Small fabrication shops buy ready-made MIG welding cells because skilled welders are scarce and their batches change weekly. The cell builder who supplies them needs a six-axis, hollow-wrist arc welding robot on its own pedestal. It comes complete with wire feeder, wire spool and torch, ready to bolt down beside a fixture table. The torch cable runs inside the forearm and wrist, because a loose one snags on clamps and makes taught paths useless. The controller and welding supply stand apart.

The cell's floor already has four M16 anchors on a 420 mm square. The robot takes standard 15 kg spools (300 mm across, 100 mm wide, 52 mm bore) and a 350 A gas-cooled torch with a 34 mm cable. The tool face is the usual hollow-wrist pattern: 62 mm spigot and eight M4 on a 56 mm circle. Spatter, grinding dust and splashes are normal.

| Need | Target or limit |
|---|---|
| Volume | 2,000 a year |
| Payload, torch included | 12 kg |
| Wrist load moments, axes 4, 5, 6 | 26, 26, 11 N m |
| Reach to wrist centre | 1,441 mm |
| Wrist centre's distance from the slewing axis, tool face level, wire tip on an 800 mm high table | at least 1,250 mm |
| Slewing range | at least ±150° |
| Speeds, axes 1 to 6 | 260, 240, 260, 430, 450, 720°/s |
| Repeatability at the wire tip | ±0.1 mm |
| Mass with full spool | at most 320 kg |
| Supply | 200 V three-phase, 1 kW average |
| Protection | IP54 |
| Factory cost, without feeder and torch | at most €18,000 |

**Design reasoning**

**1. Find what each joint must hold**

A 26 N m wrist moment puts the 12 kg payload 26/(12 × 9.81) = 0.22 m beyond the wrist. I choose a 640 mm lower arm, then 195 mm up and 700 mm forward to the wrist. Stretched, that is 1,366.7 mm from the shoulder, and the shoulder's 75 mm offset brings it just past 1,441 mm.

With estimated link masses, and 12 kg for feeder, shelf and cables behind the elbow, the shoulder holds 9.81 × (12×1.59 + 4×1.37 + 10×1.13 + 22×0.78 + 12×0.56 + 14×0.32) ≈ 630 N m.

| Axis | Load asks, N m | Rated / peak, N m | Motor and ratio |
|---|---|---|---|
| J1 | inertia only | 490 / 1,225 | 2 kW, 107.6:1 |
| J2 | 630 | 660 / 1,500 | 2 kW, 121:1 |
| J3 | 209 | 245 / 610 | 1 kW, 107.7:1 |
| J4 | 30 | 65 / 130 | 400 W, 60:1 |
| J5 | 34 | 39 / 70 | 350 W, 60:1 |
| J6 | 11 | 19 / 34 | 350 W, 40.5:1 |

The wrist drives sit beside the roll axis and add about 5 × 9.81 × 0.09 = 4 N m to J4's load. J5 also carries J6's reaction, 11/1.5 = 7 N m, and the head's weight. Its motor gives 1.1 × 60 × 0.6 = 39.6 N m through the hypoid set, rated as 39.

**2. Lift the shoulder to suit the table**

With the tool face level and 15 mm of wire out of the contact tip, the wrist works 503 mm above the seam, so 1,303 mm above the floor. Bolted straight to the floor, the shoulder would be at 450 mm and the wrist would reach only 1,143 mm out. A 500 mm pedestal makes that 1,395 mm.

The pedestal is a 300 mm square S235 column with 8 mm walls and four ribs. Its 50 mm corner radius lets the weld pass inside the robot's four M16 bolts.

**3. Put the wire where it costs least torque**

A feeder on the floor would push soft wire through several metres of moving cable. Behind the elbow, in line with the forearm, it needs only a short torch cable. The full spool weighs 15.7 kg. Beside the feeder it would add 15.7 × 9.81 × 0.56 = 86 N m and take J2 past its rating. It therefore hangs from the turret and turns with J1.

**4. Slew without winding cables round the base**

A harness of 22 mm and a welding bundle of 26 mm rise through J1's axis. Together they take 48 mm of a 51 mm acetal sleeve. This calls for a hollow reducer and an offset motor. A motor in the turret would ride round with the arm; this one hangs in the base, shaft up, and drives a 92-tooth centre gear through 27 teeth.

J1 to J3 use bought cycloidal reducers with their own main bearings. Plain planetary units would bring more play to the longest levers.

**5. Hang the arm on one side**

A fork would need a second bearing at each joint and would fence in the cables. A single hollow A356 arm bolts to the reducers' output faces instead. Six M12 at the shoulder hold 6 × 45 kN × 0.15 × 52 mm = 2,100 N m by friction. A torque wrench's scatter can leave 45/1.6 = 28 kN, so 1,310 N m, short of the 1,500 N m peak: they must be of class 10.9, and their threads in A356 be checked.

The arm is about 106 × 74 mm at mid-length with 8 mm walls. As a plain box that gives 72 cm³, so J2's peak causes 21 N/mm². The rounded corners raise this somewhat; fatigue at its bosses and holes has to be worked out.

**6. Keep the roll axis open, and make its play adjustable**

The J4 motor lies beside the bore, and its pinion drives an 84-tooth gear on a hollow shaft of 72 mm bore. A fixed liner, 50 mm inside and 56 mm outside, carries the torch cable. The four wrist leads lie in the 8 mm gap round it.

J3's peak can triple the static tilting moment to about 360 N m. On the crossed roller bearing's 120 mm pitch that is 2 × 360/0.12 = 6 kN. The 26 kg it carries add under 1 kN, against its 48.6 kN rating.

J4 teeth cut last, in tempered 42CrMo4, would be cheaper. With a plain gearhead, though, they leave about 0.03 mm of play at the 63 mm pitch radius, which becomes 0.24 mm at a tip 500 mm out when the load reverses. J4's gears are therefore of 16MnCr5, case-hardened and ground, and its gearhead has at most 1 arc minute of play. At the wrist's rated 26 N m the teeth bear 190 × 2.49 × 0.88 × √(413/(14 × 31.5) × 1.25) = 450 N/mm², and 1,010 at J4's peak, against about 1,300 for lasting use. An eccentric under the gearhead sets the mesh.

**7. Drive the wrist past the cable**

Motors behind the elbow would need nested tubes round the cable. Motors in the head would load J5. Both sit in the side of the forearm, each with a hypoid set.

J6's drive runs along the J5 axis on a transfer shaft and ends in a 60-tooth face gear round the flange. On its way to the torch's own socket, the 34 mm cable's narrowest point is the 40 mm insulating bush at the tool. J5's motion also turns J6's drive: with both axes at full speed its motor runs at 4,860 + 2,025 = 6,885 of 7,000 rpm.

**8. Spend weight low, save it high**

One kilogram at the elbow costs J2 6.3 N m; in the turret it costs J2 nothing. Base and turret are therefore cast iron, which is stiff and cheap. Lower arm, elbow, forearm, wrist and head are A356.

**9. Seal the leads, then hold them**

Slit EPDM grommets let each lead go in with its plug already fitted. A steel stay in the base takes the harness's pull and twist before it reaches the sockets. Beyond J1 the cables climb the lower arm in two clamps.

**Making**

- Pedestal: laser-cut plates and squared tube, welded. The top is faced to 19 mm and drilled afterwards.
- Iron parts: sand cast with 1° to 1.5° draft and 3 mm on machined faces. Reducer seats are ground.
- Aluminium castings: metal dies at 2,000 a year, with sand cores for closed hollows.
- Covers: moulded ABS, 3 mm walls, drafted; only the wrist's is turned, from 6061.
- Brackets: S355, laser cut; those with flanges are bent.
- Shafts and rings: turned, with pilots ground where they centre gears.
- Bought: motors, reducers, hypoid pairs, bearings, seals, connectors, feeder and torch.

**Assembly and service**

1. Fit the J1 reducer, motor and cable stay to the base, and bolt it to the pedestal.
2. Add cable tube, turret, lower arm with both reducers, then the J2 motor.
3. Build the elbow, set J4's mesh, and mount it with the J3 motor.
4. Shim the wrist on the bench, join it to the forearm, and mount both.
5. Fit the liner, wrist leads, harness, grommets and covers.
6. Grease, zero the axes, then add feeder, spool and torch.

The J4 mesh can be reset with only the cowl off. Changing a J5 or J6 motor means taking the wrist off.

**Check against the brief**

- Volume: not shown. The processes suit 2,000 a year, but the hours for grinding seats and setting meshes must be added up.
- Payload and wrist moments: to be tested. J2 has only 30 N m in hand at full stretch, and its motor gives 6.4 × 121 = 774 N m before losses, so gears and bearings may lose no more than 18 %. J5 has 5 N m in hand at an assumed 60 % efficiency. Links must be weighed and the J2 reducer's rating confirmed with its maker.
- Reach: met, 1,441 mm.
- Table reach: met, 1,395 mm.
- Slewing: met, ±170°; the cables' life under that twist is to be tested. J1 has only a software limit; J2 and J3 have hard stops without buffers. J1 needs a hard stop too, and all three must be sized for a blow at full speed and load.
- Speeds: met by motor speed on every axis (J1 to J3 at most 4,840 of 5,000 rpm, J4 4,300 of 6,500, J5 4,500 of 7,000), though J6's motor has only 115 rpm in hand while J5 runs at full speed.
- Repeatability: missed. J4 must keep well under 0.2 × 63/500 = 0.025 mm of play at its pitch radius. The gearhead's 1 arc minute takes 0.00029 × 15.75 = 0.005 mm of that and leaves the mesh 0.02 mm. As the mesh is set at its tightest spot, the two gears, their seats and J4's bearing may together run out by less than 0.02/(2 × tan 20°) = 0.027 mm; how to hold that has to be worked out. J5's hypoid play must be checked too: at its ring's mean radius of 34.5 mm, 0.2 × 34.5/500 = 0.014 mm would use up the whole ±0.1 mm. J1's spur gears are drawn with 0.2 mm of play at 69 mm radius; through the reducer's 31.6:1 that is 0.2/69/31.6 × 1,395 = 0.13 mm at table reach. They need a finer or adjustable mesh, and the reducers' own play must be asked of their maker.
- Mass: met, 145 + 107 + 32 = 284 kg.
- Supply: 200 V met; 1 kW average to be tested.
- IP54: to be tested. It relies on grommets and on silicone beads under the covers; the beads aren't in the model yet. The spool hangs bare and needs a cover against dust and splashes. The ABS covers must be tried under spatter.
- Floor, spool, torch and tool-face interfaces: met in size, with M16 on 420 mm, a 52 mm hub, 40 mm for the 34 mm cable, and a 62 mm spigot with eight M4 on 56 mm. The anchors' pull at the drives' peaks is still to be calculated.
- Torch cable inside forearm and wrist: missed in part. It leaves the forearm ahead of the wrist and arcs openly to the head, up to 113 mm above the roll axis, where it can still snag. A light guard on the forearm must cover that arc, and J5 may then bend the torch only away from it, or the two collide; half a turn of J4 replaces the lost half of J5's swing. The cable is fixed at both ends, so its arc changes with J5; how high it rises through that swing has to be worked out first. The guard's weight eats into J2's 30 N m.
- Cost: not costed; parts and labour must be priced against €18,000 before release. Shared motors on J1/J2 and J5/J6, iron castings and moulded covers serve it; J4's ground teeth and low-play gearhead add to it.
- Wear: with J3 folded back past about 60°, the welding bundle rubs between arm and shelf, so its sleeve is a wearing part. Inside run 350 A and gas, so the bundle must be led clear of that gap; its path through J3's whole range has to be worked out.

**Not yet safe to slew, nor tight at the tip**

The model that follows has no stop on J1, none sized for that blow on J2 and J3, no clear path for the bundle and no cable guard. All hold up release, and so does the play in J1, J4 and J5: the stops and the bundle's path because someone could be hurt, the play and the cable guard because the brief's targets hang on them.

design.py (build123d, millimetres) builds the pieces and their assembly, and ends with product, the parts list, where each made piece names the folder of its shop programs. Its other words: bodies: what moves as one, the first standing still; joins: how the copies of a body hold; joints: a tree, each at 0 in the pose drawn; couples: gears, screws, belts and cables; cables: drawn only; order: each copy with the way it comes from, and how far; show: about six seconds of the product at work; stands: false if it is held, hung or bolted down; mounted: what a wall, door or bench holds; yearly: how many are made in a year; spec: the ratings, loads, sizes and flows of such a product; drives: what moves each axis; tools: tool points with their payload. Part 1 of 6:

FILE: design.py
"""Six-axis hollow-wrist arc welding robot, 12 kg, 1441 mm reach, on its pedestal, with feeder, spool and torch."""

import functools
import math
from bisect import bisect
from itertools import accumulate
from types import SimpleNamespace as Sizes

from build123d import *


# ---- Axes. Each link has a frame on its own axis: x forward, y to the robot's left, z up.
PEDESTAL_H = 500
SHOULDER_X, SHOULDER_Z = 75, 450
ARM_L, ELBOW_Z, FOREARM_L, FLANGE_X = 640, 195, 700, 75
POSE = Sizes(j1=-3, j2=-26, j3=26, j5=83)  # from the lower arm upright and the forearm level
BASE = Pos(0, 0, PEDESTAL_H)
TURRET = BASE * Rot(0, 0, POSE.j1)
ARM = TURRET * Pos(SHOULDER_X, 0, SHOULDER_Z) * Rot(0, POSE.j2, 0)
ELBOW = ARM * Pos(0, 0, ARM_L) * Rot(0, POSE.j3, 0)
FOREARM = ELBOW * Pos(0, 0, ELBOW_Z)
HEAD = FOREARM * Pos(FOREARM_L, 0, 0) * Rot(0, POSE.j5, 0)

# ---- Shop standards
DRAFT = math.tan(math.radians(1.5))
STOCK = 3  # on machined faces of castings
FIT, PRESS = 0.04, 0.02  # off a pilot or a running shaft; off the seat of a ball bearing that is pressed in
H7 = 0.02  # off the reducers' pilots, and on their seats and the J4 bearing's: the middle of h7 and H7; too wide for the boring head, these seats are ground
TRUE = 0.01  # off the ground pilot of a wrist gear
MILLED = 0.1  # on the shallow seats of the reducers' carriers, which only place a link; they are milled and not bored
NIP = 0.1  # the outer ring of a crossed roller bearing, and J4's inner ring, stands proud of its seat, so that it is clamped
PRELOAD = 0.02  # off the spacer between the inner rings of two angular contact bearings
SHIM = 0.5  # chosen from 0.2 to 0.8, in steps of 0.02, until the mesh just runs free at its tightest spot
RING_SHIM, RING_NIP = 0.2, 0.01  # on the inner rings of J5 and J6: chosen to the ring's measured width, so that it stands this much proud of its journal
GROMMET = Sizes(t=3, lip=2, squeeze=0.5, grip=0.4, slit=0.5)  # each lead is laid in through a slit, its plug on; the seat then squeezes the slits shut
MARK = Sizes(d=3, long=4)  # two notches at each axis line up at its zero
PORT = Sizes(d=8, pitch=1, plug=8, thread=14)  # for a flush taper plug, DIN 906
GLAND = Sizes(cord=2, more=5.2, deep=1.5)  # for the O-ring round a motor's pilot
PITCH = {2.5: 0.45, 3: 0.5, 4: 0.7, 5: 0.8, 6: 1, 8: 1.25, 10: 1.5, 12: 1.75, 16: 2}
TAP_DRILL = {3: 2.5, 4: 3.3, 5: 4.2, 6: 5, 8: 6.8, 10: 8.5, 12: 10.2, 16: 14}
CLEARANCE = {3: 3.4, 4: 4.5, 5: 5.5, 6: 6.6, 8: 9, 10: 11, 12: 13.5, 16: 17.5}
COUNTERBORE = {3: 6.5, 4: 8, 5: 9.5, 6: 11, 8: 14.5, 10: 17.5, 12: 20, 16: 27}
CAP_HEAD = {2.5: 4.5, 3: 5.5, 4: 7, 5: 8.5, 6: 10, 8: 13, 10: 16, 12: 18, 16: 24}  # ISO 4762
BUTTON_HEAD = {3: 5.7, 4: 7.6, 5: 9.5, 6: 10.5}  # ISO 7380
BEND_R, BEND_K = {4: 4, 6: 10, 8: 15}, 0.38  # the inner radius for each thickness of S355, and where its neutral line lies
SKIN = 3  # wall of the moulded covers


def level(z, x=0, y=0):
    """A plane that looks up."""
    return Plane((x, y, z), x_dir=(1, 0, 0), z_dir=(0, 0, 1))


def side(y, x=0, z=0):
    """A plane that looks to the robot's right (-y); it is drawn on in x and z."""
    return Plane((x, y, z), x_dir=(1, 0, 0), z_dir=(0, -1, 0))


def front(x, y=0, z=0):
    """A plane that looks forward; it is drawn on in y and z."""
    return Plane((x, y, z), x_dir=(0, 1, 0), z_dir=(1, 0, 0))


def back_of(at):
    return Plane(at.origin, x_dir=at.x_dir, z_dir=-at.z_dir)


def swung(at, angle):
    return Plane(at.location * Rot(0, 0, angle))


def polar(radius, angle):
    return radius * math.cos(math.radians(angle)), radius * math.sin(math.radians(angle))


def spots(at, *points):
    return [at.location * Pos(*point) for point in points]


def circle_of(at, diameter, count, start=0):
    return spots(at, *(polar(diameter / 2, start + k * 360 / count) for k in range(count)))


def round_about(diameter, z, count, start=0):
    """Places on a cylinder about z, each looking outward."""
    return [Rot(0, 0, start + k * 360 / count) * front(diameter / 2, 0, z).location for k in range(count)]


def corners_of(at, width, height):
    return spots(at, *((u * width / 2, v * height / 2) for u, v in ((1, 1), (-1, 1), (-1, -1), (1, -1))))


def raised(places, height):
    return [place * Pos(0, 0, height) for place in places]


def flipped(places):
    return [place * Rot(180, 0, 0) for place in places]


# ---- Bought drives: catalogue sizes
MAIN_MOTOR = Sizes(frame=110, length=182, brake=22, flange=12, pilot=95, circle=130, screw=8, shaft=16, out=30, key=(5, 20), sockets=(23, 16))
ELBOW_MOTOR = Sizes(frame=80, length=150, brake=18, flange=9, pilot=70, circle=90, screw=6, shaft=16, out=30, key=(5, 20), sockets=(23, 16))
ROLL_MOTOR = Sizes(frame=60, length=125, brake=15, flange=7, pilot=40, circle=70, screw=0, shaft=8, out=18, key=None, sockets=(23, 16))
GEARHEAD = Sizes(frame=60, length=45, flange=8, pilot=40, circle=70, screw=5, shaft=14, out=28, key=(5, 16), ratio=15)
WRIST_MOTOR = Sizes(frame=48, length=174, brake=14, neck=(34, 26), pilot=20, circle=28, screw=3, shaft=7, out=22, key=None, sockets=(12, 12))
PILOT_H, SHAFT_STEP = 4, 5  # a motor's pilot and its shaft's shoulder, above the flange


def reducer_depths(disc, motor):
    """Below a reducer's output face."""
    hold = 22 + 2 * disc
    return Sizes(case=(2, hold + 10), flange=19, discs=(20, 21 + disc), disc=disc, pins=(19.5, hold - 0.5), bearings=(9.5, hold - 0.5), o_ring=hold + 5, hold=(hold, hold + 14), tip=hold + 13,
                 gears=(hold + 16, hold + 24), motor=motor)


RV, WIDE_RV = reducer_depths(10, 106), reducer_depths(14, 110)
J1_RV = Sizes(od=236, spigot=190, neck=202, seat=42, carrier=164, bore=62, pins=52, pin=6, pin_circle=168, throw=1.2, cam=26, journal=18, module=1.5, sun=51, planet=30,
              circle=218, screw=8, start=15, bolts=132, bolt=12, spread=12, phase=-POSE.j1, z=RV, dowel=polar(48, 60), case_dowel=180, mark=180)
J2_RV = Sizes(od=176, carrier=136, bore=22, pins=40, pin=5, pin_circle=140, throw=1.2, cam=30, journal=20, module=1, sun=18, planet=54,
              circle=164, screw=8, start=0, bolts=104, bolt=12, spread=11, phase=POSE.j2, z=WIDE_RV, dowel=polar(56, 0), case_dowel=45, mark=-18)
J3_RV = Sizes(od=136, carrier=100, bore=18, pins=40, pin=4, pin_circle=104, throw=0.95, cam=20, journal=13, module=0.8, sun=18, planet=48,
              circle=126, screw=6, start=0, bolts=78, bolt=8, spread=11, phase=-POSE.j3, z=RV, dowel=polar(41, 0), case_dowel=45, mark=180)
CASE_SCREWS, LAND, CARRIER_PILOT = 12, 4, 1.5
FACE_SEAL = Sizes(cord=1.5, w=2, deep=1.1, more=2)  # an O-ring in the end of the J2 and J3 cases, between their bore and their screws
J5_HYPOID, J6_HYPOID = 60, 27
HUB_DOWEL, DOWEL, TOOL_DOWEL = (10, 30), (5, 16), (4, 10)  # they clock each piloted joint

# ---- Pedestal
PLATE_T, FOOT_PLATE, TOP_PLATE, VENT = 20, 500, 400, 40
MOTOR_PIT = (-64, 64, -146, 74)  # in the top plate: the J1 motor is lowered into it and tilted out through its bay
TOP_T = 19  # the top plate, faced after welding
COLUMN, COLUMN_WALL, COLUMN_R = 300, 8, 50  # squared from 355.6 round tube; its 6 mm fillet weld passes inside the robot's bolts
COLUMN_H = PEDESTAL_H - PLATE_T - TOP_T
RIB_T, RIB_TOP, RIB_FOOT = 15, 45, 92
ANCHOR_SPAN, ANCHOR_HOLE, ANCHOR_TOP = 420, 20, 75

# ---- Base
BASE_FOOT, FOOT_T, BASE_SPAN = 343, 25, 292  # four M16 to the pedestal
BASE_X, BASE_Y, BASE_CORNER, BASE_WALL = 150, 128, 24, 8
BASE_EAVE, NECK_Z, NECK_D, BASE_TOP = 200, 248, 242, 262
DECK_Z, POT_FLOOR, POT_D = 190, 212, 176  # the gear pot
BAY_X, BAY_Y, BOSS_Z = 62, 144, 245  # the J1 motor's bay and the boss above it
BOSS_FACE, HOLLOW = 44, Sizes(x=88, y=-122, z=208, foot=44, top=56)  # half the flat of the boss, and the hollow on each side of it
PAD_X = 153
J1_Z = 304
J1_AT = Plane((0, 0, J1_Z), x_dir=(0, -1, 0), z_dir=(0, 0, -1))
J1_GEARS = Sizes(module=1.5, wheel=92, pinion=27, z=215, width=12, circle=90, screws=6, backlash=0.1)
J1_MOTOR_AT = level(DECK_Z, 0, -J1_GEARS.module * (J1_GEARS.wheel + J1_GEARS.pinion) / 2)
SUN_BEARING, SUN_RELIEF, TUBE_SEAL = (70, 90, 10), (81, 1), (60, 70, 7)
TUBE_BORE, TUBE_FLANGE, TUBE_LIP, TUBE_END, TUBE_WAY, TUBE_LAND = 54, 78, 4, 186, 64, 12
LINING = Sizes(bore=51, flange=64, t=2, play=0.2)  # the sleeve in the cable tube
TURRET_BORE, TURRET_RECESS, TUBE_GROMMET_H = 58, TUBE_LIP + LINING.t, 28  # the grommet stands on the sleeve and rises past the deck's edge
HARNESS_D, BUNDLE_D = 22, 26
# What passes a grommet: diameter, place, and the heading of its slit
TUBE_LEADS = {"harness": (HARNESS_D, 0, -14, 270), "bundle": (BUNDLE_D, 0, 12, 90), "J2 power": (9, 19, -6, -18), "J2 encoder": (6, 21, 4, 11)}
BOX_LEADS = {"weld": (16, -27, -10, 270), "gas": (8, -39, 5, 180), "feeder": (6, -6, -5, 270), "signal": (8, 6, -10, 270), "power": (12, 21, -13, 270), "J1 power": (9, 36, -5, 0),
             "J1 encoder": (6, 3, 4, 90), "J2 power": (9, -10, 15, 90), "J2 encoder": (6, -23, 12, 90), "battery": (4, -34, 17, 90)}
ELBOW_LEADS = {"J3 power": (7, -6, -22, 180), "J3 encoder": (5, 10, -16, 0), "J4 power": (6, -10, -4, 180), "J4 encoder": (5, 4, 10, 0)}
J1_CASE_HOLES = circle_of(level(BASE_TOP), J1_RV.circle, CASE_SCREWS, J1_RV.start)
BASE_DATUMS = J1_CASE_HOLES[1::3]  # drilled through, for the fixture
J1_MOTOR_HOLES = circle_of(back_of(J1_MOTOR_AT), MAIN_MOTOR.circle, 4, 45)
BASE_HOLES = corners_of(level(FOOT_T), BASE_SPAN, BASE_SPAN)
BASE_SINK = 14
BASE_DOWELS, KNOCK_OUT = spots(Plane.XY, (160, -15), (160, 80)), 6.8  # each stands on a shoulder, over a hole for a punch
SIDE_COVER = [(-202, [(-128, 196), (-116, 62), (110, 62), (88, 196)]), (-172, [(-139, 202), (-131, 34), (125, 34), (112, 202)]),  # y, and the outline there
              (-106, [(-156, 213), (-156, 28), (156, 28), (156, 213)]), (0, [(-157, 215), (-157, 26), (157, 26), (157, 215)])]
CORNER_STEP = Sizes(x=133, z=184)  # the cover's upper edge steps down at its front corner
EAR = [(-106, 20), (-50, 20), (0, 96), (0, 110), (-88, CORNER_STEP.z + 1), (-106, CORNER_STEP.z + 1)]  # y, z
BORDER = Sizes(w=14, h=1.2, half=122, ear=[(-175, 172), (-93, 170), (0, 90), (0, 230), (-175, 230)])  # along the cover's upper edge, and on down its front ear
FRONT_EAR, EAR_Y, EAR_Z, EAR_T = Sizes(y=-36, z=131, t=4.86), -88, (62, 150), 3.17  # the front ear's screw; the rear ear's two
EAR_HOLES = [front(PAD_X, FRONT_EAR.y, FRONT_EAR.z).location, *(back_of(front(-PAD_X, EAR_Y, z)).location for z in EAR_Z)]
EAR_SEATS = raised(EAR_HOLES[:1], FRONT_EAR.t) + raised(EAR_HOLES[1:], EAR_T)
LID = Sizes(w=92, h=94, deep=21, at=front(PAD_X, 55, 108), span=(76, 78), floor=4)
LID_HOLES = corners_of(LID.at, *LID.span)
CELL_D, CELL_L, CELL_BAY, CELL_PITCH, HOLDER = 14.3, 50.3, 14.7, 15.5, (64, 58, 16)  # four AA cells
HOLDER_HOLES = spots(LID.at, (0, 34), (0, -34))
BOX = Sizes(d=220, neck=(124, 96), drop=43, foot=16, deep=66, wall=5, window=(100, 52), span=(96, 68), floor=6, circle=200, screws=6, start=30)
BOX_AT = Plane((-PAD_X, 0, 185), x_dir=(0, -1, 0), z_dir=(-1, 0, 0))
BOX_HOLES = corners_of(level(0, 0, -BOX.drop), *BOX.span)
PANEL_T = 6
PANEL_AT = BOX_AT.offset(BOX.deep)
SOCKET = Sizes(flange=(43, 93), cutout=(35, 65), span=(32, 83), h=29, at=[(-28, -30), (28, -30)])  # heavy-duty connector, size 10 B
WELD_INLET, GAS_INLET = Sizes(at=(-72, -30), d=24, flat=10.5), Sizes(at=(-74, 8), d=16)  # a flat keeps the weld inlet from turning
BOX_GROMMET_AT = Plane(BOX_AT.location * Pos(0, -BOX.drop, BOX.floor) * Rot(180, 0, 0))  # in the window, put in from the panel's side
# The base's stay hangs from the deck. Two ties hold the harness and the bundle on its shelf, and a third the J2 leads on its web.
BASE_STAY = Sizes(y=44, shelf=111, ties=(-84, -100), foot=(-62, -18), leads=(-80, 157))
BASE_STAY_HOLES = flipped(spots(level(DECK_Z), (-26, 64), (-52, 64)))
LEAD_TIE, LEAD_SPAN = (4.8, 1.3), 17
BOARD = Sizes(w=76, h=46, t=1.6, span=(68, 38), at=(0, 56), post=10, hole=3.2)

# ---- Turret
J2_Y = -124
J2_AT = Plane((SHOULDER_X, J2_Y, SHOULDER_Z), x_dir=(1, 0, 0), z_dir=(0, 1, 0))
J2_MOTOR_AT, J2_POCKET = back_of(J2_AT.offset(WIDE_RV.motor)), 146
J2_PILOT_L, J3_PILOT_L = WIDE_RV.motor - WIDE_RV.gears[1] - 3, RV.motor - RV.gears[1] - 8  # the motors' pilots go through, and are finished in line with the reducers' seats
WALL_Y, BARREL_Y, BARREL_R = -38, -106, 101
TURRET_FOOT, TURRET_NECK, TURRET_DECK = 204, 316, 332
TAIL = [(104, WALL_Y), (103, 4), (90, 52), (52, 94), (0, 106), (-104, 106), (-134, 76), (-137, WALL_Y), (-72, -77), (-36, -99), (0, -105), (40, -98), (78, -74)]
WALL = [(-33, 322), (176, 322), (176, 551), (-33, 551)]  # x, z
WALL_RADII = (4, 26, 100, 32)
STOP_LUGS = [(-116, [(132, 374), (150, 358), (175, 388), (158, 401)]), (-110, [(-8, 322), (48, 322), (48, 356), (-8, 372)]),
             (-106, [(122, 323), (146, 323), (148, 352), (122, 352)]), (-110, [(66, 323), (84, 323), (84, 350), (66, 350)])]
TURRET_HOLES = spots(level(TURRET_DECK), *(polar(J1_RV.bolts / 2, angle) for angle in (6, 54, 78, 102, 126, 174, 198, 222)))
TURRET_SINK = 12
J2_CASE_HOLES = circle_of(back_of(side(WALL_Y, SHOULDER_X, SHOULDER_Z)), J2_RV.circle, CASE_SCREWS)
J2_SINK = 10
J2_MOTOR_HOLES = circle_of(back_of(J2_MOTOR_AT), MAIN_MOTOR.circle, 4, 45)
TURRET_DATUMS = flipped(spots(side(WALL_Y), (154, 380), (-16, 522), (-18, 384)))  # for the fixture
EYE_AT = level(548, 93, -55)  # behind the reducer's seat
HOOD = [(WALL_Y + 1, (-33, 178, 553, 96)), (172, (-27, 143, 519, 60))]  # y, and rear, front, top and corner radius there
HOOD_SKIRT, HOOD_LIP = 320, 32
TOP_SLOPE, NOSE_SLOPE = ((HOOD[0][1][k] - HOOD[1][1][k]) / (HOOD[1][0] - HOOD[0][0]) for k in (2, 1))
HOOD_HOLES = [*spots(Plane((0, HOOD[0][0], HOOD[0][1][2]), x_dir=(1, 0, 0), z_dir=(0, TOP_SLOPE, 1)), (2, 17), (22, 17), (50, 17)),
              *spots(Plane((HOOD[0][1][1], HOOD[0][0], 0), x_dir=(0, 0, 1), z_dir=(1, NOSE_SLOPE, 0)), (366, -24))]
LEAD_CLIP = Sizes(bore=15, w=12, t=2.3, tab=1.6, reach=16, screw=5, seat=20)  # for the J2 leads
LEAD_CLIP_AT = swung(level(TURRET_DECK - 3, 0, 82), 35)
LEAD_CLIP_Z = LEAD_CLIP.bore / 2 + LEAD_CLIP.t + 2.5  # its loop clears the deck as cast
STAY_AT, STAY_T = side(STOP_LUGS[1][0], 20, 344), 4
STAY_HOLES = spots(STAY_AT, (-14, 0), (14, 0))
SPOOL = Sizes(x=-138, y=216, z=434, d=300, w=100, bore=52, core=200, wound=268)  # 15 kg spool to EN ISO 544
SPOOL_AT = back_of(side(SPOOL.y, SPOOL.x, SPOOL.z))
CRANE_T, CRANE_Y = 8, 193
CRANE_HOLES = spots(level(TURRET_NECK), (-118, 20), (-118, 76), (-92, 84))
NOZZLE_AT = level(618, -250, 268)

# ---- Lower arm: rows of height, rear, front, inner side and outer side
J3_Y, ARM_MID, ARM_WALL = -102, -140, 8
ARM_ROWS = [(-82, -82, 82, -127, -200), (8, -84, 81, -127, -208), (55, -92, 54, -127, -208), (115, -108, 16, -127, -202), (180, -122, -7, -126, -199), (250, -132, -23, -125, -198),
            (300, -137, -31, -124, -198), (360, -139, -33, -124, -198), (425, -134, -25, -124, -198), (495, -121, -6, -124, -199), (545, -104, 15, -124, -200),
            (590, -84, 42, -124, -201), (632, -67, 65, -124, -202), (706, -66, 66, -124, -198)]
ARM_FULLNESS = (5, 3)
HUBS = [(0, J2_Y, J2_RV, 28), (ARM_L, J3_Y, J3_RV, 16)]  # height, face, reducer, flange thickness
HUB_D, HUB_PORT = (164, 127), 44  # the hubs' rims; the core's ways out
DIMPLE_D, DIMPLE_Y = 58, -193
LUG_D, LUG_Y, CLAMP_Y, CLAMP_T, CLAMP_SPAN = 18, -176, -136, 4, 64
CLAMPS = [back_of(swung(side(CLAMP_Y, x, z), 180 - lean)) for x, z, lean in ((-139, 224, -7), (-120, 534, 19))]  # for the harness; x points back from the arm
CLAMP_HOLES = [place for at in CLAMPS for place in spots(at, (0, CLAMP_SPAN / 2), (0, -CLAMP_SPAN / 2))]
TIE_SPAN, TIE, TIE_SLOT, CLAMP_TIE, STAY_TIE = 52, (7.6, 1.6), (3.5, 9), 46, 63
J2_DOG, J3_DOG = side(J2_Y, *polar(106, 123)), side(J3_Y - 6, 29, ARM_L - 95)
DOG_D, DOG_SCREW, J2_DOG_L, J3_DOG_L = 22, 10, 20, 13
J2_DOG_SINK, J3_DOG_SINK, DOG_BOSS = 20, 18, 34  # each stop stands in a bore, which takes the blow; it is renewed after one
J3_LUG = [(-44, -36), (16, -14), (16, 14), (-44, 42)]  # about the J3 stop: the lug that ties it to the arm's front wall, inner wall and hub
J3_LUG_END, J3_LUG_FOOT = -152, (-176, [(-44, -30), (-24, -14), (-14, 14), (-44, 36)])  # y; it runs out into the arm's outer side
CORE_PLUG = Sizes(d=40, h=8, wall=1.5)

# ---- Elbow
J3_AT = Plane((0, J3_Y, 0), x_dir=(1, 0, 0), z_dir=(0, 1, 0))
J3_MOTOR_AT = back_of(J3_AT.offset(RV.motor))
ELBOW_SIDE, ELBOW_EDGE, ELBOW_BACK, ELBOW_WALL, HUB_R = -84, -68, 38, 7, 74
LINK = [(0, -66), (62, -71), (222, 29), (234, 52), (234, 160), (100, 160), (100, 62), (0, 52)]  # x, z
ROLL_REAR, ROLL_FRONT, ROLL_R, CREST_Z = 92, 234, 99, 303
FEEDER_Z = 76
FEEDER_PAD_HOLES = spots(level(FEEDER_Z), (50, -46), (80, -46), (50, -14), (80, -14))
SIDE_BOSSES = [((134, 70), (114, 53)), ((86, 42), (80, -4))]
SIDE_HOLES = spots(side(-90), *SIDE_BOSSES[0], SIDE_BOSSES[1][1])
INNER_BOSS = Sizes(d=(16, 20), h=5)  # in the hollow, behind the blind side hole
SIDE_DATUMS = SIDE_HOLES[1:] + spots(side(-90), (206, 60))  # drilled through, for the fixture
ELBOW_DATUMS = spots(front(ROLL_FRONT), (-58, 104), (62, 118), (86, 122))  # for the fixture
J3_STOP = polar(99, 27)
J3_CASE_HOLES = circle_of(back_of(J3_MOTOR_AT), J3_RV.circle, CASE_SCREWS)
J3_SINK = 8
J3_MOTOR_HOLES = circle_of(back_of(J3_MOTOR_AT), ELBOW_MOTOR.circle, 4, 45)
J4_X, J4_LEAN = 230, 15
J4_AT = swung(front(J4_X, 0, ELBOW_Z), -J4_LEAN)  # its x points at the pinion
J4_BEARING, J4_SEAL, J4_REAR_SEAL, J4_BORE = (100, 140, 16), (110, 130, 12), (80, 100, 10), 72
J4_GEARS = Sizes(module=1.5, wheel=84, pinion=21, z=-32, width=14, circle=91, screws=8, sink=7.2, backlash=0.03)  # off the teeth of each gear
# The gearhead's pilot sits in an eccentric. With the four screws eased, a pin in its collar turns it until the J4 mesh just runs free; the screws then clamp the collar.
ECCENTRIC = Sizes(od=50, h=4.5, throw=0.2, collar=62, t=4.5, hole=2.5, deep=6, holes=12)
J4_PAD_AT = Plane(J4_AT.location * Pos(J4_GEARS.module * (J4_GEARS.wheel + J4_GEARS.pinion) / 2, 0, -49))
J4_MOTOR_AT = J4_PAD_AT.offset(-ECCENTRIC.t)
J4_MOTOR_HOLES = circle_of(back_of(J4_PAD_AT), GEARHEAD.circle, 4, 45)
ECCENTRIC_AT = Plane(J4_PAD_AT.location * Pos(0, -ECCENTRIC.throw))
J4_MOTOR_PAD = (ELBOW_BACK + 0.5, 130, 134, 216)  # y and z
J4_PAD_WALL = 4  # between that pad and the leads' way
J4_RING = Sizes(od=161, h=16, lip=124, circle=149, screw=5, screws=8, start=22.5, mark=polar(69, 270 + J4_LEAN))
J4_POT, J4_POT_FLOOR = 132, -33
LOBE_Y, LOBE = 116, [(176, 50), (ROLL_FRONT, 50), (ROLL_FRONT, 245), (176, 245)]
LOBE_TIP = [(179, 130), (231, 130), (231, 214), (179, 214)]
COWL = [(ELBOW_BACK + 1, [(-3, 92), (96, 22), (196, 22), (228, 62), (228, 222), (-3, 222)]), (140, [(0, 93.5), (97, 25), (195, 25), (225, 63), (225, 219), (0, 219)]),
        (174, [(11, 102), (102, 44), (188, 44), (221, 70), (221, 204), (11, 204)])]
COWL_HOLES = flipped(spots(side(LOBE_Y - 2), (203, 152), (203, 188)))
CHIN_SLOPE = math.degrees(math.atan2(LINK[2][1] - LINK[1][1], LINK[2][0] - LINK[1][0]))
CHIN_AT = Plane(Pos(LINK[1][0], 0, LINK[1][1]) * Rot(0, -CHIN_SLOPE, 0) * Rot(178.5, 0, 0) * Pos(108, 34, 0))  # on the slanted underside
CHIN = Sizes(l=124, w=60, low=8, high=36, lead=50)
CHIN_HOLES = spots(CHIN_AT, (-44, 0), (14, 0))
GUIDE_AT = Plane(front(ROLL_FRONT).location * Rot(0, -1.5, 0) * Pos(-35, 62, 0))
GUIDE = Sizes(w=62, below=8, h=34, step=[(15, -25), (45, -25), (45, 18), (15, 18)])
GUIDE_HOLES = spots(GUIDE_AT, (22, 10), (22, -3))
# The harness is laid in with its plugs on: they pass the hole under the guide one by one, and the guide comes down over a slit bush.
HARNESS_WAY, HARNESS_WAY_AT = 36, Plane(GUIDE_AT.location * Pos(-8, 10))
HARNESS_BUSH = Sizes(d=26, axis=16, body=9, flange=2, spigot=17, ties=(4, 12))
ELBOW_WINDOW, WINDOW_R, WINDOW_AT = (52, 72), 12, Plane((140, ELBOW_BACK, 92), x_dir=(1, 0, 0), z_dir=(0, -1, 0))  # under the cowl, for the J3 and J4 leads
LINER_D, LINER_BORE, LINER_X = 56, 50, (82, 416)
LINER = Sizes(collar=61, seat=58, seat_l=15, nose=52.5, lead=7)  # only its seat is pressed in; its nose leads into the seal
KEEPER_AT = back_of(front(ROLL_REAR, 0, ELBOW_Z + 37))  # a washer whose rim stands in the liner's slot
LINER_SLOT = Sizes(at=ROLL_REAR - 1.5 - LINER_X[0], w=4, floor=26.5)
SHELF_T, SHELF_SIDE = 6, -74
FEEDER = Sizes(rear=-250, front=-36, near=22, far=112, floor=112, top=284, cheek=-45, rail=94)
FEEDER_HOLES = flipped(spots(level(FEEDER_Z), (-195, -30), (-95, -30), (-195, 62), (-95, 62)))

# ---- Forearm: rows of x, top, bottom, right side, left side and fullness
ROOT_X, ROOT_T, ROOT_CIRCLE, ROOT_PILOT = 248, 14, 92, 80
ROOT_SCREWS = [polar(ROOT_CIRCLE / 2, way * angle) for way in (1, -1) for angle in (60, 82, 104, 126)]  # where a straight driver reaches them through the scoop
ROOT_DOWEL = polar(ROOT_CIRCLE / 2, 157.5)
SEAM_Y, FOREARM_WALL, BAND_X, WRIST_X, BAND_Z = -62, 6, 538, 558, 56
FOREARM_ROWS = [(242, 69, -69, -69, 69, (2, 2)), (264, 69, -69, -69, 69, (2, 2.8)), (300, 65, -65, -73, 67, (2.1, 4.5)), (345, 62, -63, -74, 64, (2.2, 8)),
                (430, 61, -61, -74, 57, (2.3, 8)), (500, 60, -60, -74, 50, (2.3, 8)), (544, 59, -59, -74, 44, (2.3, 8))]
SHELL_ROWS = [(268, 40, -78), (290, 51, -95), (325, 56, -112), (375, 57, -124), (450, 57, -125), (BAND_X - 0.5, 56, -125)]  # x, half height, outer side
SHELL_FULLNESS, SHELL_SEAT = 4.6, -94
SHELL_HOLES = spots(side(SEAM_Y), *((x, way * z) for x, z in ((312, 49), (388, 51), (522, 50)) for way in (1, -1)))
SCOOP = [(385, 80), (545, -75), (600, -75), (600, 80)]  # x, z: the way for the torch cable
SCOOP_Y, ROOT_ROOM_Y, WINDOW, BAY_POCKET, BAY_POCKET_Y = -40, -53, (286, 342, 82), (430, 505, 78), -51
BULKHEAD = Sizes(x=399, t=11, cast=60, way=63, seal=(LINER_D, 70, 8), access=11)  # it shuts the leads' room and the motors' bay off from the scoop
WRIST_LEADS = [(5, 220, 297), (4, 200, 309), (5, 230, 290.5), (4, 210, 303)]  # diameter, angle on the liner and x in the comb
LOOP = Sizes(x=343, r=49, wall=(BULKHEAD.x, 61, -61, -74, 60, (2.25, 8)))  # the middle of their rolling bend, its radius about J4, and the row that ends their room
COMB = Sizes(z=24, t=5, half=7, screws=(280, 349))
COMB_HOLES = spots(side(SEAM_Y), *((x, COMB.z) for x in COMB.screws))
ROOT_HOLES = spots(front(ROOT_X + ROOT_T), *ROOT_SCREWS)
ACCESS_HOLES = spots(front(BULKHEAD.x + BULKHEAD.t), *ROOT_SCREWS)  # for those screws and their driver
WRIST_HOLES = flipped(spots(front(BAND_X), (-70, 45), (-70, -45), (-114, 0), (-71, 0)))
WRIST_DOWELS = spots(front(WRIST_X), (-113, 43), (-113, -43))  # they line the pinion shafts up with the motors
HYPOID = Sizes(od=80, bore=58, offset=25, pinion=11.6, reach=(15, 34), gap=0.2, j5=(81.7, 84.7, 87), j6=(108, 105, 102))
J5_SHAFT_AT, J6_SHAFT_AT = front(BAND_X, -93, HYPOID.offset), front(BAND_X, -96, -HYPOID.offset)
# Each pinion and the transfer shaft run in two 7202 B angular contact bearings, back to back and preloaded (C 8.3 kN, C0 4.4 kN).
# J5's peak puts 2.5 kN of thrust and 2.1 kN across the front one; J6's puts 1.4 kN across the transfer shaft's outer one.
SHAFT_BEARING, PINION_SEAL, PINION_NUT = (15, 35, 11), (12, 22, 7), (15, 25, 5)
PINION_FLOOR, PINION_SLEEVE_L, PINION_WAY, COLLAR_ROOM = 646, 27, 15, (25, 5)
RETAINER = Sizes(d=36, pitch=1.5, h=18, nose=3, mouth=(37, 19), tapped=37, circle=29, screws=2, hole=3)  # the bearings pass its thread, which bears on 60 % of its depth
# A jaw coupling with a preloaded spider joins each wrist motor to its pinion. Its hubs are clamped on the bench and plug together; it takes 0.1 of offset.
COUPLING = Sizes(od=19, hub=10, gap=7, jaw=6.3, root=10, angle=50, slit=1, screw=2.5, screw_at=(-6, 2))
SHAFT_SEAT, PINION_SEAT = SHAFT_BEARING[1] - PRESS / 2, SHAFT_BEARING[1] + PRESS / 2  # pressed into the hub; slid into the housing, and clamped there
WRIST_R, WRIST_MID, WRIST_SEAT, WRIST_LID, WRIST_POT = 53, -92, -68, -114, 84
WRIST_ROWS = [(553, 55, -124, -60, 7), (574, 54, -124, -60, 7), (606, 52, -122, -62, 3), (640, 51, -120, -63, 3), (WRIST_X + 132, 50, -117, -66, 4)]
J5_BEARING, J5_SEAL = (60, 90, 13), (65, 80, 6)
J5_RING = Sizes(od=2 * WRIST_R, h=8, lip=76, circle=97, screw=3, screws=12, start=15, mark=polar(WRIST_R, 180))
WRIST_COVER = Sizes(h=8, spigot=5, circle=95, screw=4, screws=6, start=30, cord=2)
J5_AT = side(0, FOREARM_L)

# ---- Head: x runs along the tool
HEAD_R, HEAD_FACE, HEAD_REAR, CHEEK_R, CHEEK_Y = 58, 58, 14, 50, (-55, -28)
HEAD_PARTING = HEAD_FACE - 6
HUB = Sizes(seat=-52, flange=84, t=7, pilot=56, spigot=4, circle=74, ring_circle=44, ring_screws=8, web=30)
HUB_HOLES = spots(side(HUB.seat), *(polar(HUB.circle / 2, 45 * k) for k in range(1, 8)))
J6_GEARS = Sizes(module=1.25, pinion=40, wheel=60, inner=36.3, outer=41.3, web=32, backlash=0.025, circle=63, screws=8)
J6_BEARING, J6_SEAL, J6_REAR_SEAL = (70, 100, 13), (80, 95, 8), (55, 63, 5)
J6_RING = Sizes(od=2 * HEAD_R, h=12, lip=88, circle=107, screw=3, screws=8, start=22.5, mark=polar(HEAD_R, 0))
FLANGE = Sizes(bore=50, spigot=62, proud=5, circle=56, screws=8, pin_angle=22.5)  # the tool face of hollow-wrist welding robots
INSULATOR = Sizes(od=108, h=15, bore=40, recess=4, sink=6, circle=86, screws=6)
BUSH = Sizes(mouth=47, flare=16, spigot=45, deep=6, play=0.1)  # lines the flange's bore for the torch cable
MOUNT = Sizes(od=104, h=54, nose=100, bore=44, room=72, grip=10, circle=80, screws=4, notch=(8, 20), grooves=(22, 44), groove=(2, 0.5))
TORCH_X = FLANGE_X + INSULATOR.h + MOUNT.h
NECK = Sizes(d=19, start=262, straight=30, radius=130, angle=29)
WASHER_D, WASHER_T, END_SCREW = 20, 3, 5
PINION_Y, GEAR_POT, TRANSFER_END, TRANSFER_KEY = (-42, -35.5), (86, 22), 107.5, (5, 18, 94)
END_PLAY = 0.5  # a shaft ends short of the hub that its end screw clamps


# ---------------------------------------------------------------- Features
def outline(points, radii=0):
    """A polygon with rounded corners: one radius, or one for each corner."""
    with BuildSketch() as sketch:
        Polygon(*points, align=None)
        for point, radius in zip(points, radii if isinstance(radii, (tuple, list)) else [radii] * len(points)):
            if radius:
                fillet(sketch.vertices().sort_by_distance((*point, 0))[0], radius)
    face = sketch.face()
    return face if face.normal_at().Z > 0 else -face


def rectangle(u0, u1, v0, v1):
    return [(u0, v0), (u1, v0), (u1, v1), (u0, v1)]


def centred(width, height):
    return rectangle(-width / 2, width / 2, -height / 2, height / 2)


def inset(points, amount):
    """An anticlockwise polygon with each side moved inward."""
    out = []
    for a, b, c in zip(points[-1:] + points[:-1], points, points[1:] + points[:1]):
        n, m = (Vector(p[1] - q[1], q[0] - p[0]).normalized() for p, q in ((a, b), (b, c)))
        corner = Vector(b) + (n + m) * (amount / (1 + n.dot(m)))
        out.append((corner.X, corner.Y))
    return out


def prism(at, points, start, end, radii=0, mode=Mode.ADD):
    extrude(at.offset(start) * outline(points, radii), end - start, dir=at.z_dir, mode=mode)


def taper(at, *levels, mode=Mode.ADD):
    """A ruled loft through (height, points, radii)."""
    loft([at.offset(height) * outline(*shape) for height, *shape in levels], ruled=True, mode=mode)


def drafted(at, points, parting, *ends, radii=0, mode=Mode.ADD):
    """A prism that is full at the parting and leans in toward each end."""
    taper(at, *((h, inset(points, abs(h - parting) * DRAFT), radii) for h in sorted((parting, *ends))), mode=mode)


def broken(profile):
    """A turned section (diameter, height, chamfer), as (radius, height) with its chamfers cut."""
    points, out = [Vector(d / 2, z) for d, z, *_ in profile], []
    for k, (corner, (_, _, *cut)) in enumerate(zip(points, profile)):
        near = (points[k - 1], points[(k + 1) % len(points)])
        out += [corner + (other - corner).normalized() * cut[0] for other in near] if cut else [corner]
    return [(p.X, p.Y) for p in out]


def turn(profile, at=Plane.XY, mode=Mode.ADD):
    """Revolves a section of (diameter, height, chamfer) about the plane's normal."""
    revolve(Plane(at.origin, x_dir=at.x_dir, z_dir=-at.y_dir) * outline(broken(profile)), Axis(at.origin, at.z_dir), mode=mode)


def rod(at, diameter, start, end, mode=Mode.ADD):
    turn([(0, start), (diameter, start), (diameter, end), (0, end)], at, mode)


def cone(at, *steps, mode=Mode.ADD):
    """A solid of revolution through (diameter, height)."""
    turn([(0, steps[0][1]), *(step for step in steps if step[0]), (0, steps[-1][1])], at, mode)


def turned(profile):
    with BuildPart() as piece:
        turn(profile)
    return piece.part


def pierce(places, *steps):
    """A stepped hole (diameter, depth) under each place."""
    with BuildPart() as tool:
        cone(Plane.XY, *((d, -depth) for d, depth in steps))
    with Locations(*places):
        add(tool.part, mode=Mode.SUBTRACT)


def point_of(diameter):
    return diameter / 2 * math.tan(math.radians(20))


def drill(places, diameter, depth, above=0, blind=False):
    pierce(places, (diameter, -above), (diameter, depth), *[(0, depth + point_of(diameter))] * blind)


def spanner_holes(places, diameter, depth):
    """Blind, with a twist drill's point."""
    pierce(places, (diameter, 0), (diameter, depth), (0, depth + 0.3 * diameter))


def counterbore(places, screw, sink, depth, above=0):
    pierce(places, (COUNTERBORE[screw], -above), (COUNTERBORE[screw], sink), (CLEARANCE[screw], sink), (CLEARANCE[screw], depth))


def tap(places, screw, depth, above=0):
    """A blind thread, its core hole drilled on past it."""
    core, floor = TAP_DRILL[screw], depth + 2 * PITCH[screw]
    pierce(places, (screw, -above), (screw, depth), (core, depth), (core, floor), (0, floor + point_of(core)))


def gland(at, pilot):
    """For an O-ring under a motor's flange; z points into the casting."""
    rod(at, pilot + GLAND.more, 0, GLAND.deep, Mode.SUBTRACT)


def carrier_seat(size):
    return size.carrier + LAND + MILLED


def grease_port(place, depth):
    """M10 x 1, on a spot face."""
    pierce([place], (16, -5), (16, 0), (10, 0), (10, 10), (9, 10), (9, depth), (0, depth + point_of(9)))


def flush_port(places, depth):
    """For a taper plug, with a way on to the gears."""
    core = PORT.d - PORT.pitch
    pierce(places, (PORT.d, -2), (PORT.d, PORT.thread), (core, PORT.thread), (core, depth), (0, depth + point_of(core)))


def seal_bore(at, seal, way, through):
    """With its lead-in, its shoulder and the shaft's way beyond; z points into the casting."""
    _, od, width = seal
    cone(at, (od + 1, 0), (od, 0.5), (od, width), (way, width), (way, through), mode=Mode.SUBTRACT)


def lead_ways(leads, start, end):
    """In a grommet: a hole for each lead, and its slit to the rim."""
    for d, x, y, heading in leads:
        rod(level(0, x, y), d - GROMMET.grip, start, end, Mode.SUBTRACT)
        prism(swung(level(0, x, y), heading), rectangle(0, 40, -GROMMET.slit / 2, GROMMET.slit / 2), start, end, mode=Mode.SUBTRACT)


def window_grommet(window, radius, wall, leads):
    """A sheet that lies on a wall, and a skirt that is pressed into its window; z points into the wall."""
    points, t = centred(*window), GROMMET.t
    with BuildPart() as grommet:
        prism(Plane.XY, inset(points, -GROMMET.lip), -t, 0, radius + GROMMET.lip)
        drafted(Plane.XY, inset(points, -GROMMET.squeeze - 0.2), 0, wall, radii=radius + GROMMET.squeeze)
        drafted(Plane.XY, inset(points, t - GROMMET.squeeze), wall + 1, 0, radii=radius - t + GROMMET.squeeze, mode=Mode.SUBTRACT)
        lead_ways(leads, -t, wall)
    return grommet.part


def dowel_holes(places, dowel):
    drill(places, dowel[0], dowel[1] / 2 + 1, blind=True)


def zero_marks(places):
    drill(places, MARK.d, MARK.long, above=2)


def case_dowel(size, at=Plane.XY):
    """On the face that a reducer's case is screwed down on; z points into the casting."""
    return spots(at.offset(size.seat if size is J1_RV else size.z.case[1]), polar(size.circle / 2, size.case_dowel))


def keyseat(shaft, width, length, middle):
    """DIN 6885, closed, on the x side of a shaft that runs along z."""
    with BuildSketch() as seat:
        SlotOverall(length, width)
    extrude(key_plane(shaft, width, middle) * seat.face(), width, mode=Mode.SUBTRACT)


def key_plane(shaft, width, middle):
    return Plane((shaft / 2 - width / 2 - 0.5, 0, middle), x_dir=(0, 0, 1), z_dir=(1, 0, 0))


def keyway(at, bore, width, start, end):
    """DIN 6885, on the plane's x side."""
    prism(at, rectangle(0, bore / 2 + 0.46 * width, -width / 2, width / 2), start, end, mode=Mode.SUBTRACT)


def involute(angle):
    return math.tan(angle) - angle


def teeth(module, count, backlash=0.1, turn_by=0):
    """A 20 degree involute spur gear with a tooth on +x."""
    pressure, pitch = math.radians(20), module * count / 2
    base, tip, root = pitch * math.cos(pressure), pitch + module, pitch - 1.25 * module
    half = lambda r: math.degrees((math.pi * module / 2 - backlash) / (2 * pitch) + involute(pressure) - involute(math.acos(min(base / r, 1))))
    foot, edges = max(base, root), []
    for k in range(count):
        at = lambda r, way, k=k: polar(r, turn_by + k * 360 / count + way * half(r))
        edges += [Edge.make_three_point_arc(at(foot, way), at((foot + tip) / 2, way), at(tip, way)) for way in (-1, 1)]
        edges += [Edge.make_line(at(root, way), at(foot, way)) for way in (-1, 1) if foot > root]
        edges += [Edge.make_line(at(tip, -1), at(tip, 1)), Edge.make_line(at(root, 1), at(root, -1, k + 1))]
    face = Face(Wire(edges))
    return face if face.normal_at().Z > 0 else -face


def cut_teeth(gears, count, start, end):
    """Cuts the gaps out of a turned blank."""
    with BuildSketch(Plane.XY.offset(start)) as gaps:
        Circle(gears.module * (count / 2 + 2))
        add(teeth(gears.module, count, gears.backlash), mode=Mode.SUBTRACT)
    extrude(gaps.sketch, end - start, mode=Mode.SUBTRACT)


def fold(flat, thickness, bends):
    """Sheet from its flat pattern. A bend is (from, to, angle); its flange lies left of that line, and folds up if the angle is positive."""
    web, flanges = flat, []
    for start, end, angle in bends:
        along = Vector(end) - Vector(start)
        at, allowance = Plane(Vector(start), x_dir=along, z_dir=(0, 0, 1)), bend_allowance(thickness, angle)
        hinge = Axis(at.from_local_coords((0, -allowance / 2, thickness + BEND_R[thickness] if angle > 0 else -BEND_R[thickness])), along)
        leaf = flat & at * outline(rectangle(-0.01, along.length + 0.01, allowance / 2, 1000))
        web -= at * outline(rectangle(-0.01, along.length + 0.01, -allowance / 2, 1000))
        flanges.append(Solid.revolve(Plane(at.from_local_coords((0, -allowance / 2, 0)), x_dir=along, z_dir=-at.y_dir) * outline(rectangle(0, along.length, 0, thickness)), abs(angle), hinge if angle > 0 else hinge.reverse()))
        flanges += [Solid.extrude(face, (0, 0, thickness)).translate(-at.y_dir * allowance).rotate(hinge, angle) for face in leaf.faces()]
    extrude(web, thickness, dir=(0, 0, 1))
    add(flanges)


def bend_allowance(thickness, angle=90):
    return math.radians(abs(angle)) * (BEND_R[thickness] + BEND_K * thickness)


def bend_gain(thickness):
    """From a square bend's line in the flat to the outer face of its flange."""
    return thickness + BEND_R[thickness] - bend_allowance(thickness) / 2


def pattern(points, radii, *holes):
    """A flat pattern: its outline, and holes as (diameter, centres) or ((length, width), centres)."""
    with BuildSketch() as sketch:
        add(outline(points, radii))
        for size, centres in holes:
            with Locations(*centres):
                RectangleRounded(*size, 1, mode=Mode.SUBTRACT) if isinstance(size, tuple) else Circle(size / 2, mode=Mode.SUBTRACT)
    return sketch.sketch


def local(at, places):
    return [tuple(at.to_local_coords(place.position))[:2] for place in places]


def plan(places):
    return [(place.position.X, place.position.Y) for place in places]


# ---------------------------------------------------------------- Flowing bodies
def section(x, y0, y1, z0, z1, n, mid, slope, side):
    """The outline across X at x: y0 to y1 wide at height mid, z0 to z1 high. n: 2 an ellipse, 3 full, 6 nearly square; (above, below) if they differ. Both halves lean in from mid by slope, the draft."""
    y, half, edges = (y0 + y1) / 2, (y1 - y0) / 2, []
    for high, power in zip((z1 - mid, z0 - mid), n if isinstance(n, tuple) else (n, n)):
        if abs(high) < 1e-6:
            edges.append(Edge.make_line((x, y1, mid), (x, y0, mid)))
            continue
        lean = min(slope * abs(high), 0.6 * half)
        turns = [k * math.pi / 400 for k in range(401)]
        rise = [abs(math.sin(t)) ** (2 / power) if 0 < k < 400 else 0 for k, t in enumerate(turns)]
        fine = [Vector(x, y + (half - lean * r) * math.copysign(abs(math.cos(t)) ** (2 / power), math.cos(t)), mid + high * r) for t, r in zip(turns, rise)]
        run = [0, *accumulate((b - a).length for a, b in zip(fine, fine[1:]))]
        spots = [(bisect(run, s := run[-1] * k / 12) - 1, s) for k in range(1, 12)]
        points = [fine[0], *(fine[i] + (fine[i + 1] - fine[i]) * ((s - run[i]) / (run[i + 1] - run[i])) for i, s in spots), fine[-1]]
        ways = [Vector(0, -lean, way * high).normalized() * (run[-1] / 12) for way in (1, -1)]
        edges.append(Edge.make_spline(points, ways, parameters=list(range(13)), scale=False))
    return Wire([edges[side < 0], Edge.make_line((x, y0, mid), (x, y1, mid))] if side else edges)


def rounded(s, depth, how):
    """Rows that close the end s over depth: a "dome", a barrel about "y" or "z" (which narrows at its tip, for draft), or "flat" with an edge of that radius."""
    x, y0, y1, z0, z1, n, mid = s
    y, out = (y0 + y1) / 2, []
    for f in (0.12, 0.2, 0.3, 0.4, 0.5, 0.6, 0.7, 0.8, 0.87, 0.93, 0.97, 0.99, 1):
        fy, fz = {"dome": (f, f), "y": (1, f), "z": (f, 1 - (1 - f) ** 4 * 1.3), "flat": (1, 1)}[how]
        edge = abs(depth) * (1 - f) * (how == "flat")
        out.append((x + depth * (1 - math.sqrt(1 - f * f)), y + (y0 - y) * fy + edge, y + (y1 - y) * fy - edge, mid + (z0 - mid) * fz + edge, mid + (z1 - mid) * fz - edge, n, mid))
    return out

def even(rows):
    """Rows at even steps, on curves that pass through the given ones and never overshoot them: a loft through uneven sections bulges."""
    flat = [(*r[:5], *(r[5] if isinstance(r[5], tuple) else (r[5], r[5])), r[6]) for r in rows]
    steps = [math.hypot(b[0] - a[0], max(abs(v - u) for u, v in zip(a[1:5], b[1:5]))) for a, b in zip(flat, flat[1:])]
    rates = [[(v - u) / h for u, v in zip(a, b)] for a, b, h in zip(flat, flat[1:], steps)]
    slopes = [rates[0], *([2 * p * q / (p + q) if p * q > 0 else 0 for p, q in zip(a, b)] for a, b in zip(rates, rates[1:])), rates[-1]]
    out, count = [], min(max(round(sum(steps) / 15), 20), 40)
    for i in range(count):
        s, k = i * sum(steps) / (count - 1), 0
        while k < len(steps) - 1 and s > steps[k]:
            s, k = s - steps[k], k + 1
        t, h = s / steps[k], steps[k]
        r = [(1 + 2 * t) * (1 - t) ** 2 * a + t * (1 - t) ** 2 * h * p + t * t * (3 - 2 * t) * b + t * t * (t - 1) * h * q for a, b, p, q in zip(flat[k], flat[k + 1], slopes[k], slopes[k + 1])]
        out.append((*r[:5], (r[5], r[6]), r[7]))
    return out


def laid(rows, wall, start, end, past):
    rows = [(*r[:5], r[5] if len(r) > 5 else 2.5, r[6] if len(r) > 6 else (r[3] + r[4]) / 2) for r in rows]
    if wall:
        slope = lambda k, i: (rows[min(k + 1, len(rows) - 1)][i] - rows[max(k - 1, 0)][i]) / (rows[min(k + 1, len(rows) - 1)][0] - rows[max(k - 1, 0)][0])
        rows = [(r[0], *(r[i] + wall * math.hypot(1, slope(k, i)) * (1 if i % 2 else -1) for i in range(1, 5)), *r[5:]) for k, r in enumerate(rows)]
    for way, how in ((1, start), (-1, end)):
        first, rest = (rows[0], rows[1:]) if way > 0 else (rows[-1], rows[-2::-1])
        first = (first[0] + way * (wall if how else -past * bool(wall)), *first[1:])
        rows = ((rounded(first, way * max(how[0] - wall, 1), how[1]) if how else [first]) + rest)[::way]
    return even(rows)


def body(rows, wall=0.0, start=None, end=None, side=0, past=1.0, draft=1.5, at=Plane.XY):
    """A smooth solid along X through rows (x, y0, y1, z0, z1, n, mid); n and mid may be left off; mid = z0 (a flat bottom) is for solid bodies with square or dome ends only.
    start, end: (depth, "dome", "y", "z" or "flat") closes that end inside the first or last x, round or with an edge radius, and the next row lies further in than depth; None cuts it square and leaves it open.
    With wall: the room inside, which runs past an open end. side: 1 or -1 gives only what lies above or below mid; a room then reaches 1 past it, so that a half shell is the one less the other. at: where X, Y and Z lie."""
    rows = [(*r[:6], r[6] - side * bool(wall)) for r in laid(rows, wall, start, end, past)]
    near = [(rows[max(k - 1, 0)], rows[min(k + 1, len(rows) - 1)]) for k in range(len(rows))]
    steep = [min(math.hypot(1, max(abs(b[1] - a[1]), abs(b[2] - a[2])) / (b[0] - a[0])), 4) for a, b in near]
    return Solid.make_loft([at * section(*r, math.tan(math.radians(draft)) * s, side) for r, s in zip(rows, steep)])


# ---------------------------------------------------------------- Pedestal
def foot_plate_flat():
    half = FOOT_PLATE / 2
    return pattern(rectangle(-half, half, -half, half), 5, (ANCHOR_HOLE, plan(corners_of(Plane.XY, ANCHOR_SPAN, ANCHOR_SPAN))), (VENT, [(0, 0)]))


def make_foot_plate():
    with BuildPart() as plate:
        extrude(foot_plate_flat(), PLATE_T)
    return plate.part


def top_plate_flat():
    with BuildSketch() as plate:
        RectangleRounded(TOP_PLATE, TOP_PLATE, 5)
        add(outline(rectangle(*MOTOR_PIT), 10), mode=Mode.SUBTRACT)
    return plate.sketch


def make_top_plate():
    with BuildPart() as plate:
        extrude(top_plate_flat(), TOP_T)
        drill(corners_of(level(TOP_T), BASE_SPAN, BASE_SPAN), 16, TOP_T)
        dowel_holes(raised(BASE_DOWELS, TOP_T), HUB_DOWEL)
        drill(raised(BASE_DOWELS, TOP_T), KNOCK_OUT, TOP_T)
    return plate.part


def make_column():
    with BuildPart() as column:
        with BuildSketch():
            RectangleRounded(COLUMN, COLUMN, COLUMN_R)
            RectangleRounded(COLUMN - 2 * COLUMN_WALL, COLUMN - 2 * COLUMN_WALL, COLUMN_R - COLUMN_WALL, mode=Mode.SUBTRACT)
        extrude(amount=COLUMN_H)
    return column.part


def rib_flat():
    snipe = 12  # clears the column's seams
    return pattern([(0, snipe), (snipe, 0), (RIB_FOOT, 0), (RIB_TOP, COLUMN_H), (snipe, COLUMN_H), (0, COLUMN_H - snipe)], 0)


def make_rib():
    with BuildPart() as rib:
        extrude(rib_flat(), RIB_T)
    return rib.part


# ---------------------------------------------------------------- Base
BASE_PLAN = [(x * a, y * b) for a, b, pair in ((1, 1, 1), (-1, 1, -1), (-1, -1, 1), (1, -1, -1)) for x, y in [(BASE_X, BASE_Y - BASE_CORNER), (BASE_X - BASE_CORNER, BASE_Y)][::pair]]
EAVE_PLAN = inset(BASE_PLAN, 3.5)
BASE_PADS = [(1, (FRONT_EAR.y - 11, FRONT_EAR.y + 9), FRONT_EAR.z + 7), (-1, (EAR_Y - 12, EAR_Y + 12), EAR_Z[1] + 14), (1, (6, 103), 158), (-1, (-64, 64), 192)]  # side, y, top


def shoulder(points, z0, diameter, z1):
    """From an eight-sided plan up to a circle."""
    angles = [math.degrees(math.atan2(y, x)) % 360 for x, y in points]
    arcs = [Edge.make_circle(diameter / 2, level(z1), a, b) for a, b in zip(angles, angles[1:] + [angles[0] + 360])]
    loft([level(z0) * outline(points), Face(Wire(arcs))], ruled=True)


@functools.cache
def base_outside():
    half = BASE_FOOT / 2
    with BuildPart() as base:
        drafted(Plane.XY, rectangle(-half, half, -half, half), -STOCK, FOOT_T, radii=18)
        taper(Plane.XY, (FOOT_T, BASE_PLAN), (BASE_EAVE, EAVE_PLAN))
        shoulder(EAVE_PLAN, BASE_EAVE, NECK_D, NECK_Z)
        for way in (1, -1):
            cone(level(0, way * HOLLOW.x, HOLLOW.y), (HOLLOW.foot, HOLLOW.z, 5), (HOLLOW.top, NECK_Z), mode=Mode.SUBTRACT)
        cone(Plane.XY, (NECK_D, NECK_Z), (NECK_D - 1, BASE_TOP + STOCK))
        drafted(Plane.XY, rectangle(-BAY_X - 5, BAY_X + 5, -BAY_Y - 18, -90), FOOT_T, BOSS_Z, radii=4)
        for way, (y0, y1), top in BASE_PADS:
            x0, x1 = sorted((way * (BASE_X - 12), way * (PAD_X + 16)))
            taper(Plane.XY, (FOOT_T, rectangle(x0, x1, y0, y1)), (top, inset(rectangle(x0, x1, y0, y1), (top - FOOT_T) * 0.018)))
    return base.part


@functools.cache
def base_room():
    """What the cores leave: the pads' flat faces; and the hollow, the motor's bay and the gear pot."""
    with BuildPart() as room:
        lower, upper = inset(BASE_PLAN, BASE_WALL - 0.5), inset(EAVE_PLAN, BASE_WALL)
        taper(Plane.XY, (-30, lower), (BASE_EAVE - 4, upper))
        shoulder(upper, BASE_EAVE - 4, NECK_D - 14, NECK_Z - 10)
        for way in (1, -1):
            cone(level(0, way * HOLLOW.x, HOLLOW.y), (HOLLOW.foot + 2 * BASE_WALL - 2, HOLLOW.z - BASE_WALL, 8), (HOLLOW.top + 2 * BASE_WALL, NECK_Z), mode=Mode.SUBTRACT)
        prism(Plane.XY, rectangle(-HOLLOW.x, HOLLOW.x, -BAY_Y, -100), HOLLOW.z - BASE_WALL, NECK_Z, mode=Mode.SUBTRACT)
        cone(Plane.XY, (POT_D + 16, DECK_Z - STOCK), (POT_D + 20, NECK_Z), mode=Mode.SUBTRACT)
        prism(Plane.XY, rectangle(-BAY_X + 2.5, BAY_X - 2.5, -BAY_Y - 20, -20), DECK_Z - STOCK, NECK_Z, mode=Mode.SUBTRACT)
        prism(Plane.XY, rectangle(-BAY_X, BAY_X, -BAY_Y - 5.5, -100), -30, FOOT_T + 1)
        prism(Plane.YZ, [(-BAY_Y - 20, FOOT_T), (0.3 - BASE_Y, FOOT_T), (3.6 - BASE_Y, DECK_Z - STOCK), (-BAY_Y - 20, DECK_Z - STOCK)], -BAY_X - 10, BAY_X + 10)
        prism(Plane.XY, [(-72, -BAY_Y - 20), (72, -BAY_Y - 20), (72, 18 - BAY_Y), (54, -BAY_Y), (-54, -BAY_Y), (-72, 18 - BAY_Y)], DECK_Z - STOCK, BOSS_Z + 1)
        for way in (1, -1):
            prism(Plane.XY, [(way * (BOSS_FACE - 2), -BAY_Y - 2), (way * 70, -BAY_Y - 2), (way * 70, 70 - BOSS_FACE - BAY_Y)], POT_FLOOR + 1, BOSS_Z + 1)
            prism(front(way * PAD_X), rectangle(-110, 110, FOOT_T, BASE_EAVE), 0, way * 18)
        w, h = BOX.window
        prism(BOX_AT, rectangle(-w / 2, w / 2, -BOX.drop - h / 2, -BOX.drop + h / 2), -20, 1, 10)
        prism(Plane.XY, rectangle(-BAY_X, BAY_X, -BASE_Y - 1, -100), FOOT_T, DECK_Z - STOCK)
        cone(Plane.XY, (TUBE_WAY - 6, DECK_Z - 10), (TUBE_WAY - 4, POT_FLOOR), (POT_D - 2, POT_FLOOR), (POT_D, NECK_Z), (POT_D + 6, NECK_Z + 4), (POT_D + 6, BASE_TOP + 30))
    return room.part


def make_base():
    with BuildPart() as base:
        add(base_outside())
        add(base_room(), mode=Mode.SUBTRACT)
        prism(Plane.XY, rectangle(-200, 200, -200, 200), -10, 0, mode=Mode.SUBTRACT)
        # the reducer's seat and spigot, and the sun's lower bearing
        seat, spigot, bearing, floor = J1_RV.spigot + H7, J1_Z - RV.hold[1] - 1, SUN_BEARING[1] - PRESS, POT_FLOOR - SUN_BEARING[2]
        rod(level(floor), SUN_RELIEF[0], -SUN_RELIEF[1], 1, Mode.SUBTRACT)
        cone(Plane.XY, (bearing, floor), (bearing, POT_FLOOR - 1), (bearing + 4, POT_FLOOR + 1), (POT_D - 10, POT_FLOOR + 1), (POT_D - 10, spigot), (seat, spigot),
             (seat, BASE_TOP - 1), (seat + 2, BASE_TOP), (NECK_D + 4, BASE_TOP), (NECK_D + 4, BASE_TOP + 10), mode=Mode.SUBTRACT)
        seal_bore(level(DECK_Z), TUBE_SEAL, TUBE_WAY, floor - DECK_Z)
        dowel_holes(flipped(case_dowel(J1_RV, J1_AT)), DOWEL)
        tap(J1_CASE_HOLES, J1_RV.screw, 17)
        drill(BASE_DATUMS, TAP_DRILL[J1_RV.screw], 30)
        # the motor's seat
        prism(Plane.XY, rectangle(-BAY_X + 2, BAY_X - 2, -BAY_Y - 4, 0), DECK_Z - STOCK - 1, DECK_Z, 25, Mode.SUBTRACT)
        rod(Plane.XY, POT_D + 20, DECK_Z - STOCK - 1, DECK_Z, Mode.SUBTRACT)
        cone(J1_MOTOR_AT, (MAIN_MOTOR.pilot, 0), (MAIN_MOTOR.pilot, PILOT_H + 0.5), (50, PILOT_H + 0.5), (50, 47), mode=Mode.SUBTRACT)
        gland(J1_MOTOR_AT, MAIN_MOTOR.pilot)
        tap(J1_MOTOR_HOLES, MAIN_MOTOR.screw, 15)
        tap(BASE_STAY_HOLES, 6, 12)
        counterbore(BASE_HOLES, 16, BASE_SINK, FOOT_T)
        drill([BOX_AT.location * place for place in BOX_HOLES], 6, 18)
        drill(EAR_HOLES, 5, 18)
        drill(LID_HOLES + HOLDER_HOLES, 4, 18)
        drill(spots(LID.at, (-18, -35)), 7, 18)  # for the battery's lead
        drill(raised(BASE_DOWELS, FOOT_T), HUB_DOWEL[0], FOOT_T)
        flush_port(*BASE_PORT)
    return base.part


BASE_PORT = [Plane((-BOSS_FACE - 9, 9 - BAY_Y, 228), z_dir=(-1, -1, 0)).location], 50  # J1's grease inlet and its depth


# The base's stay is drawn in the base's x and z, and its flat looks to the robot's right.
BASE_STAY_AT = side(BASE_STAY.y + STAY_T)
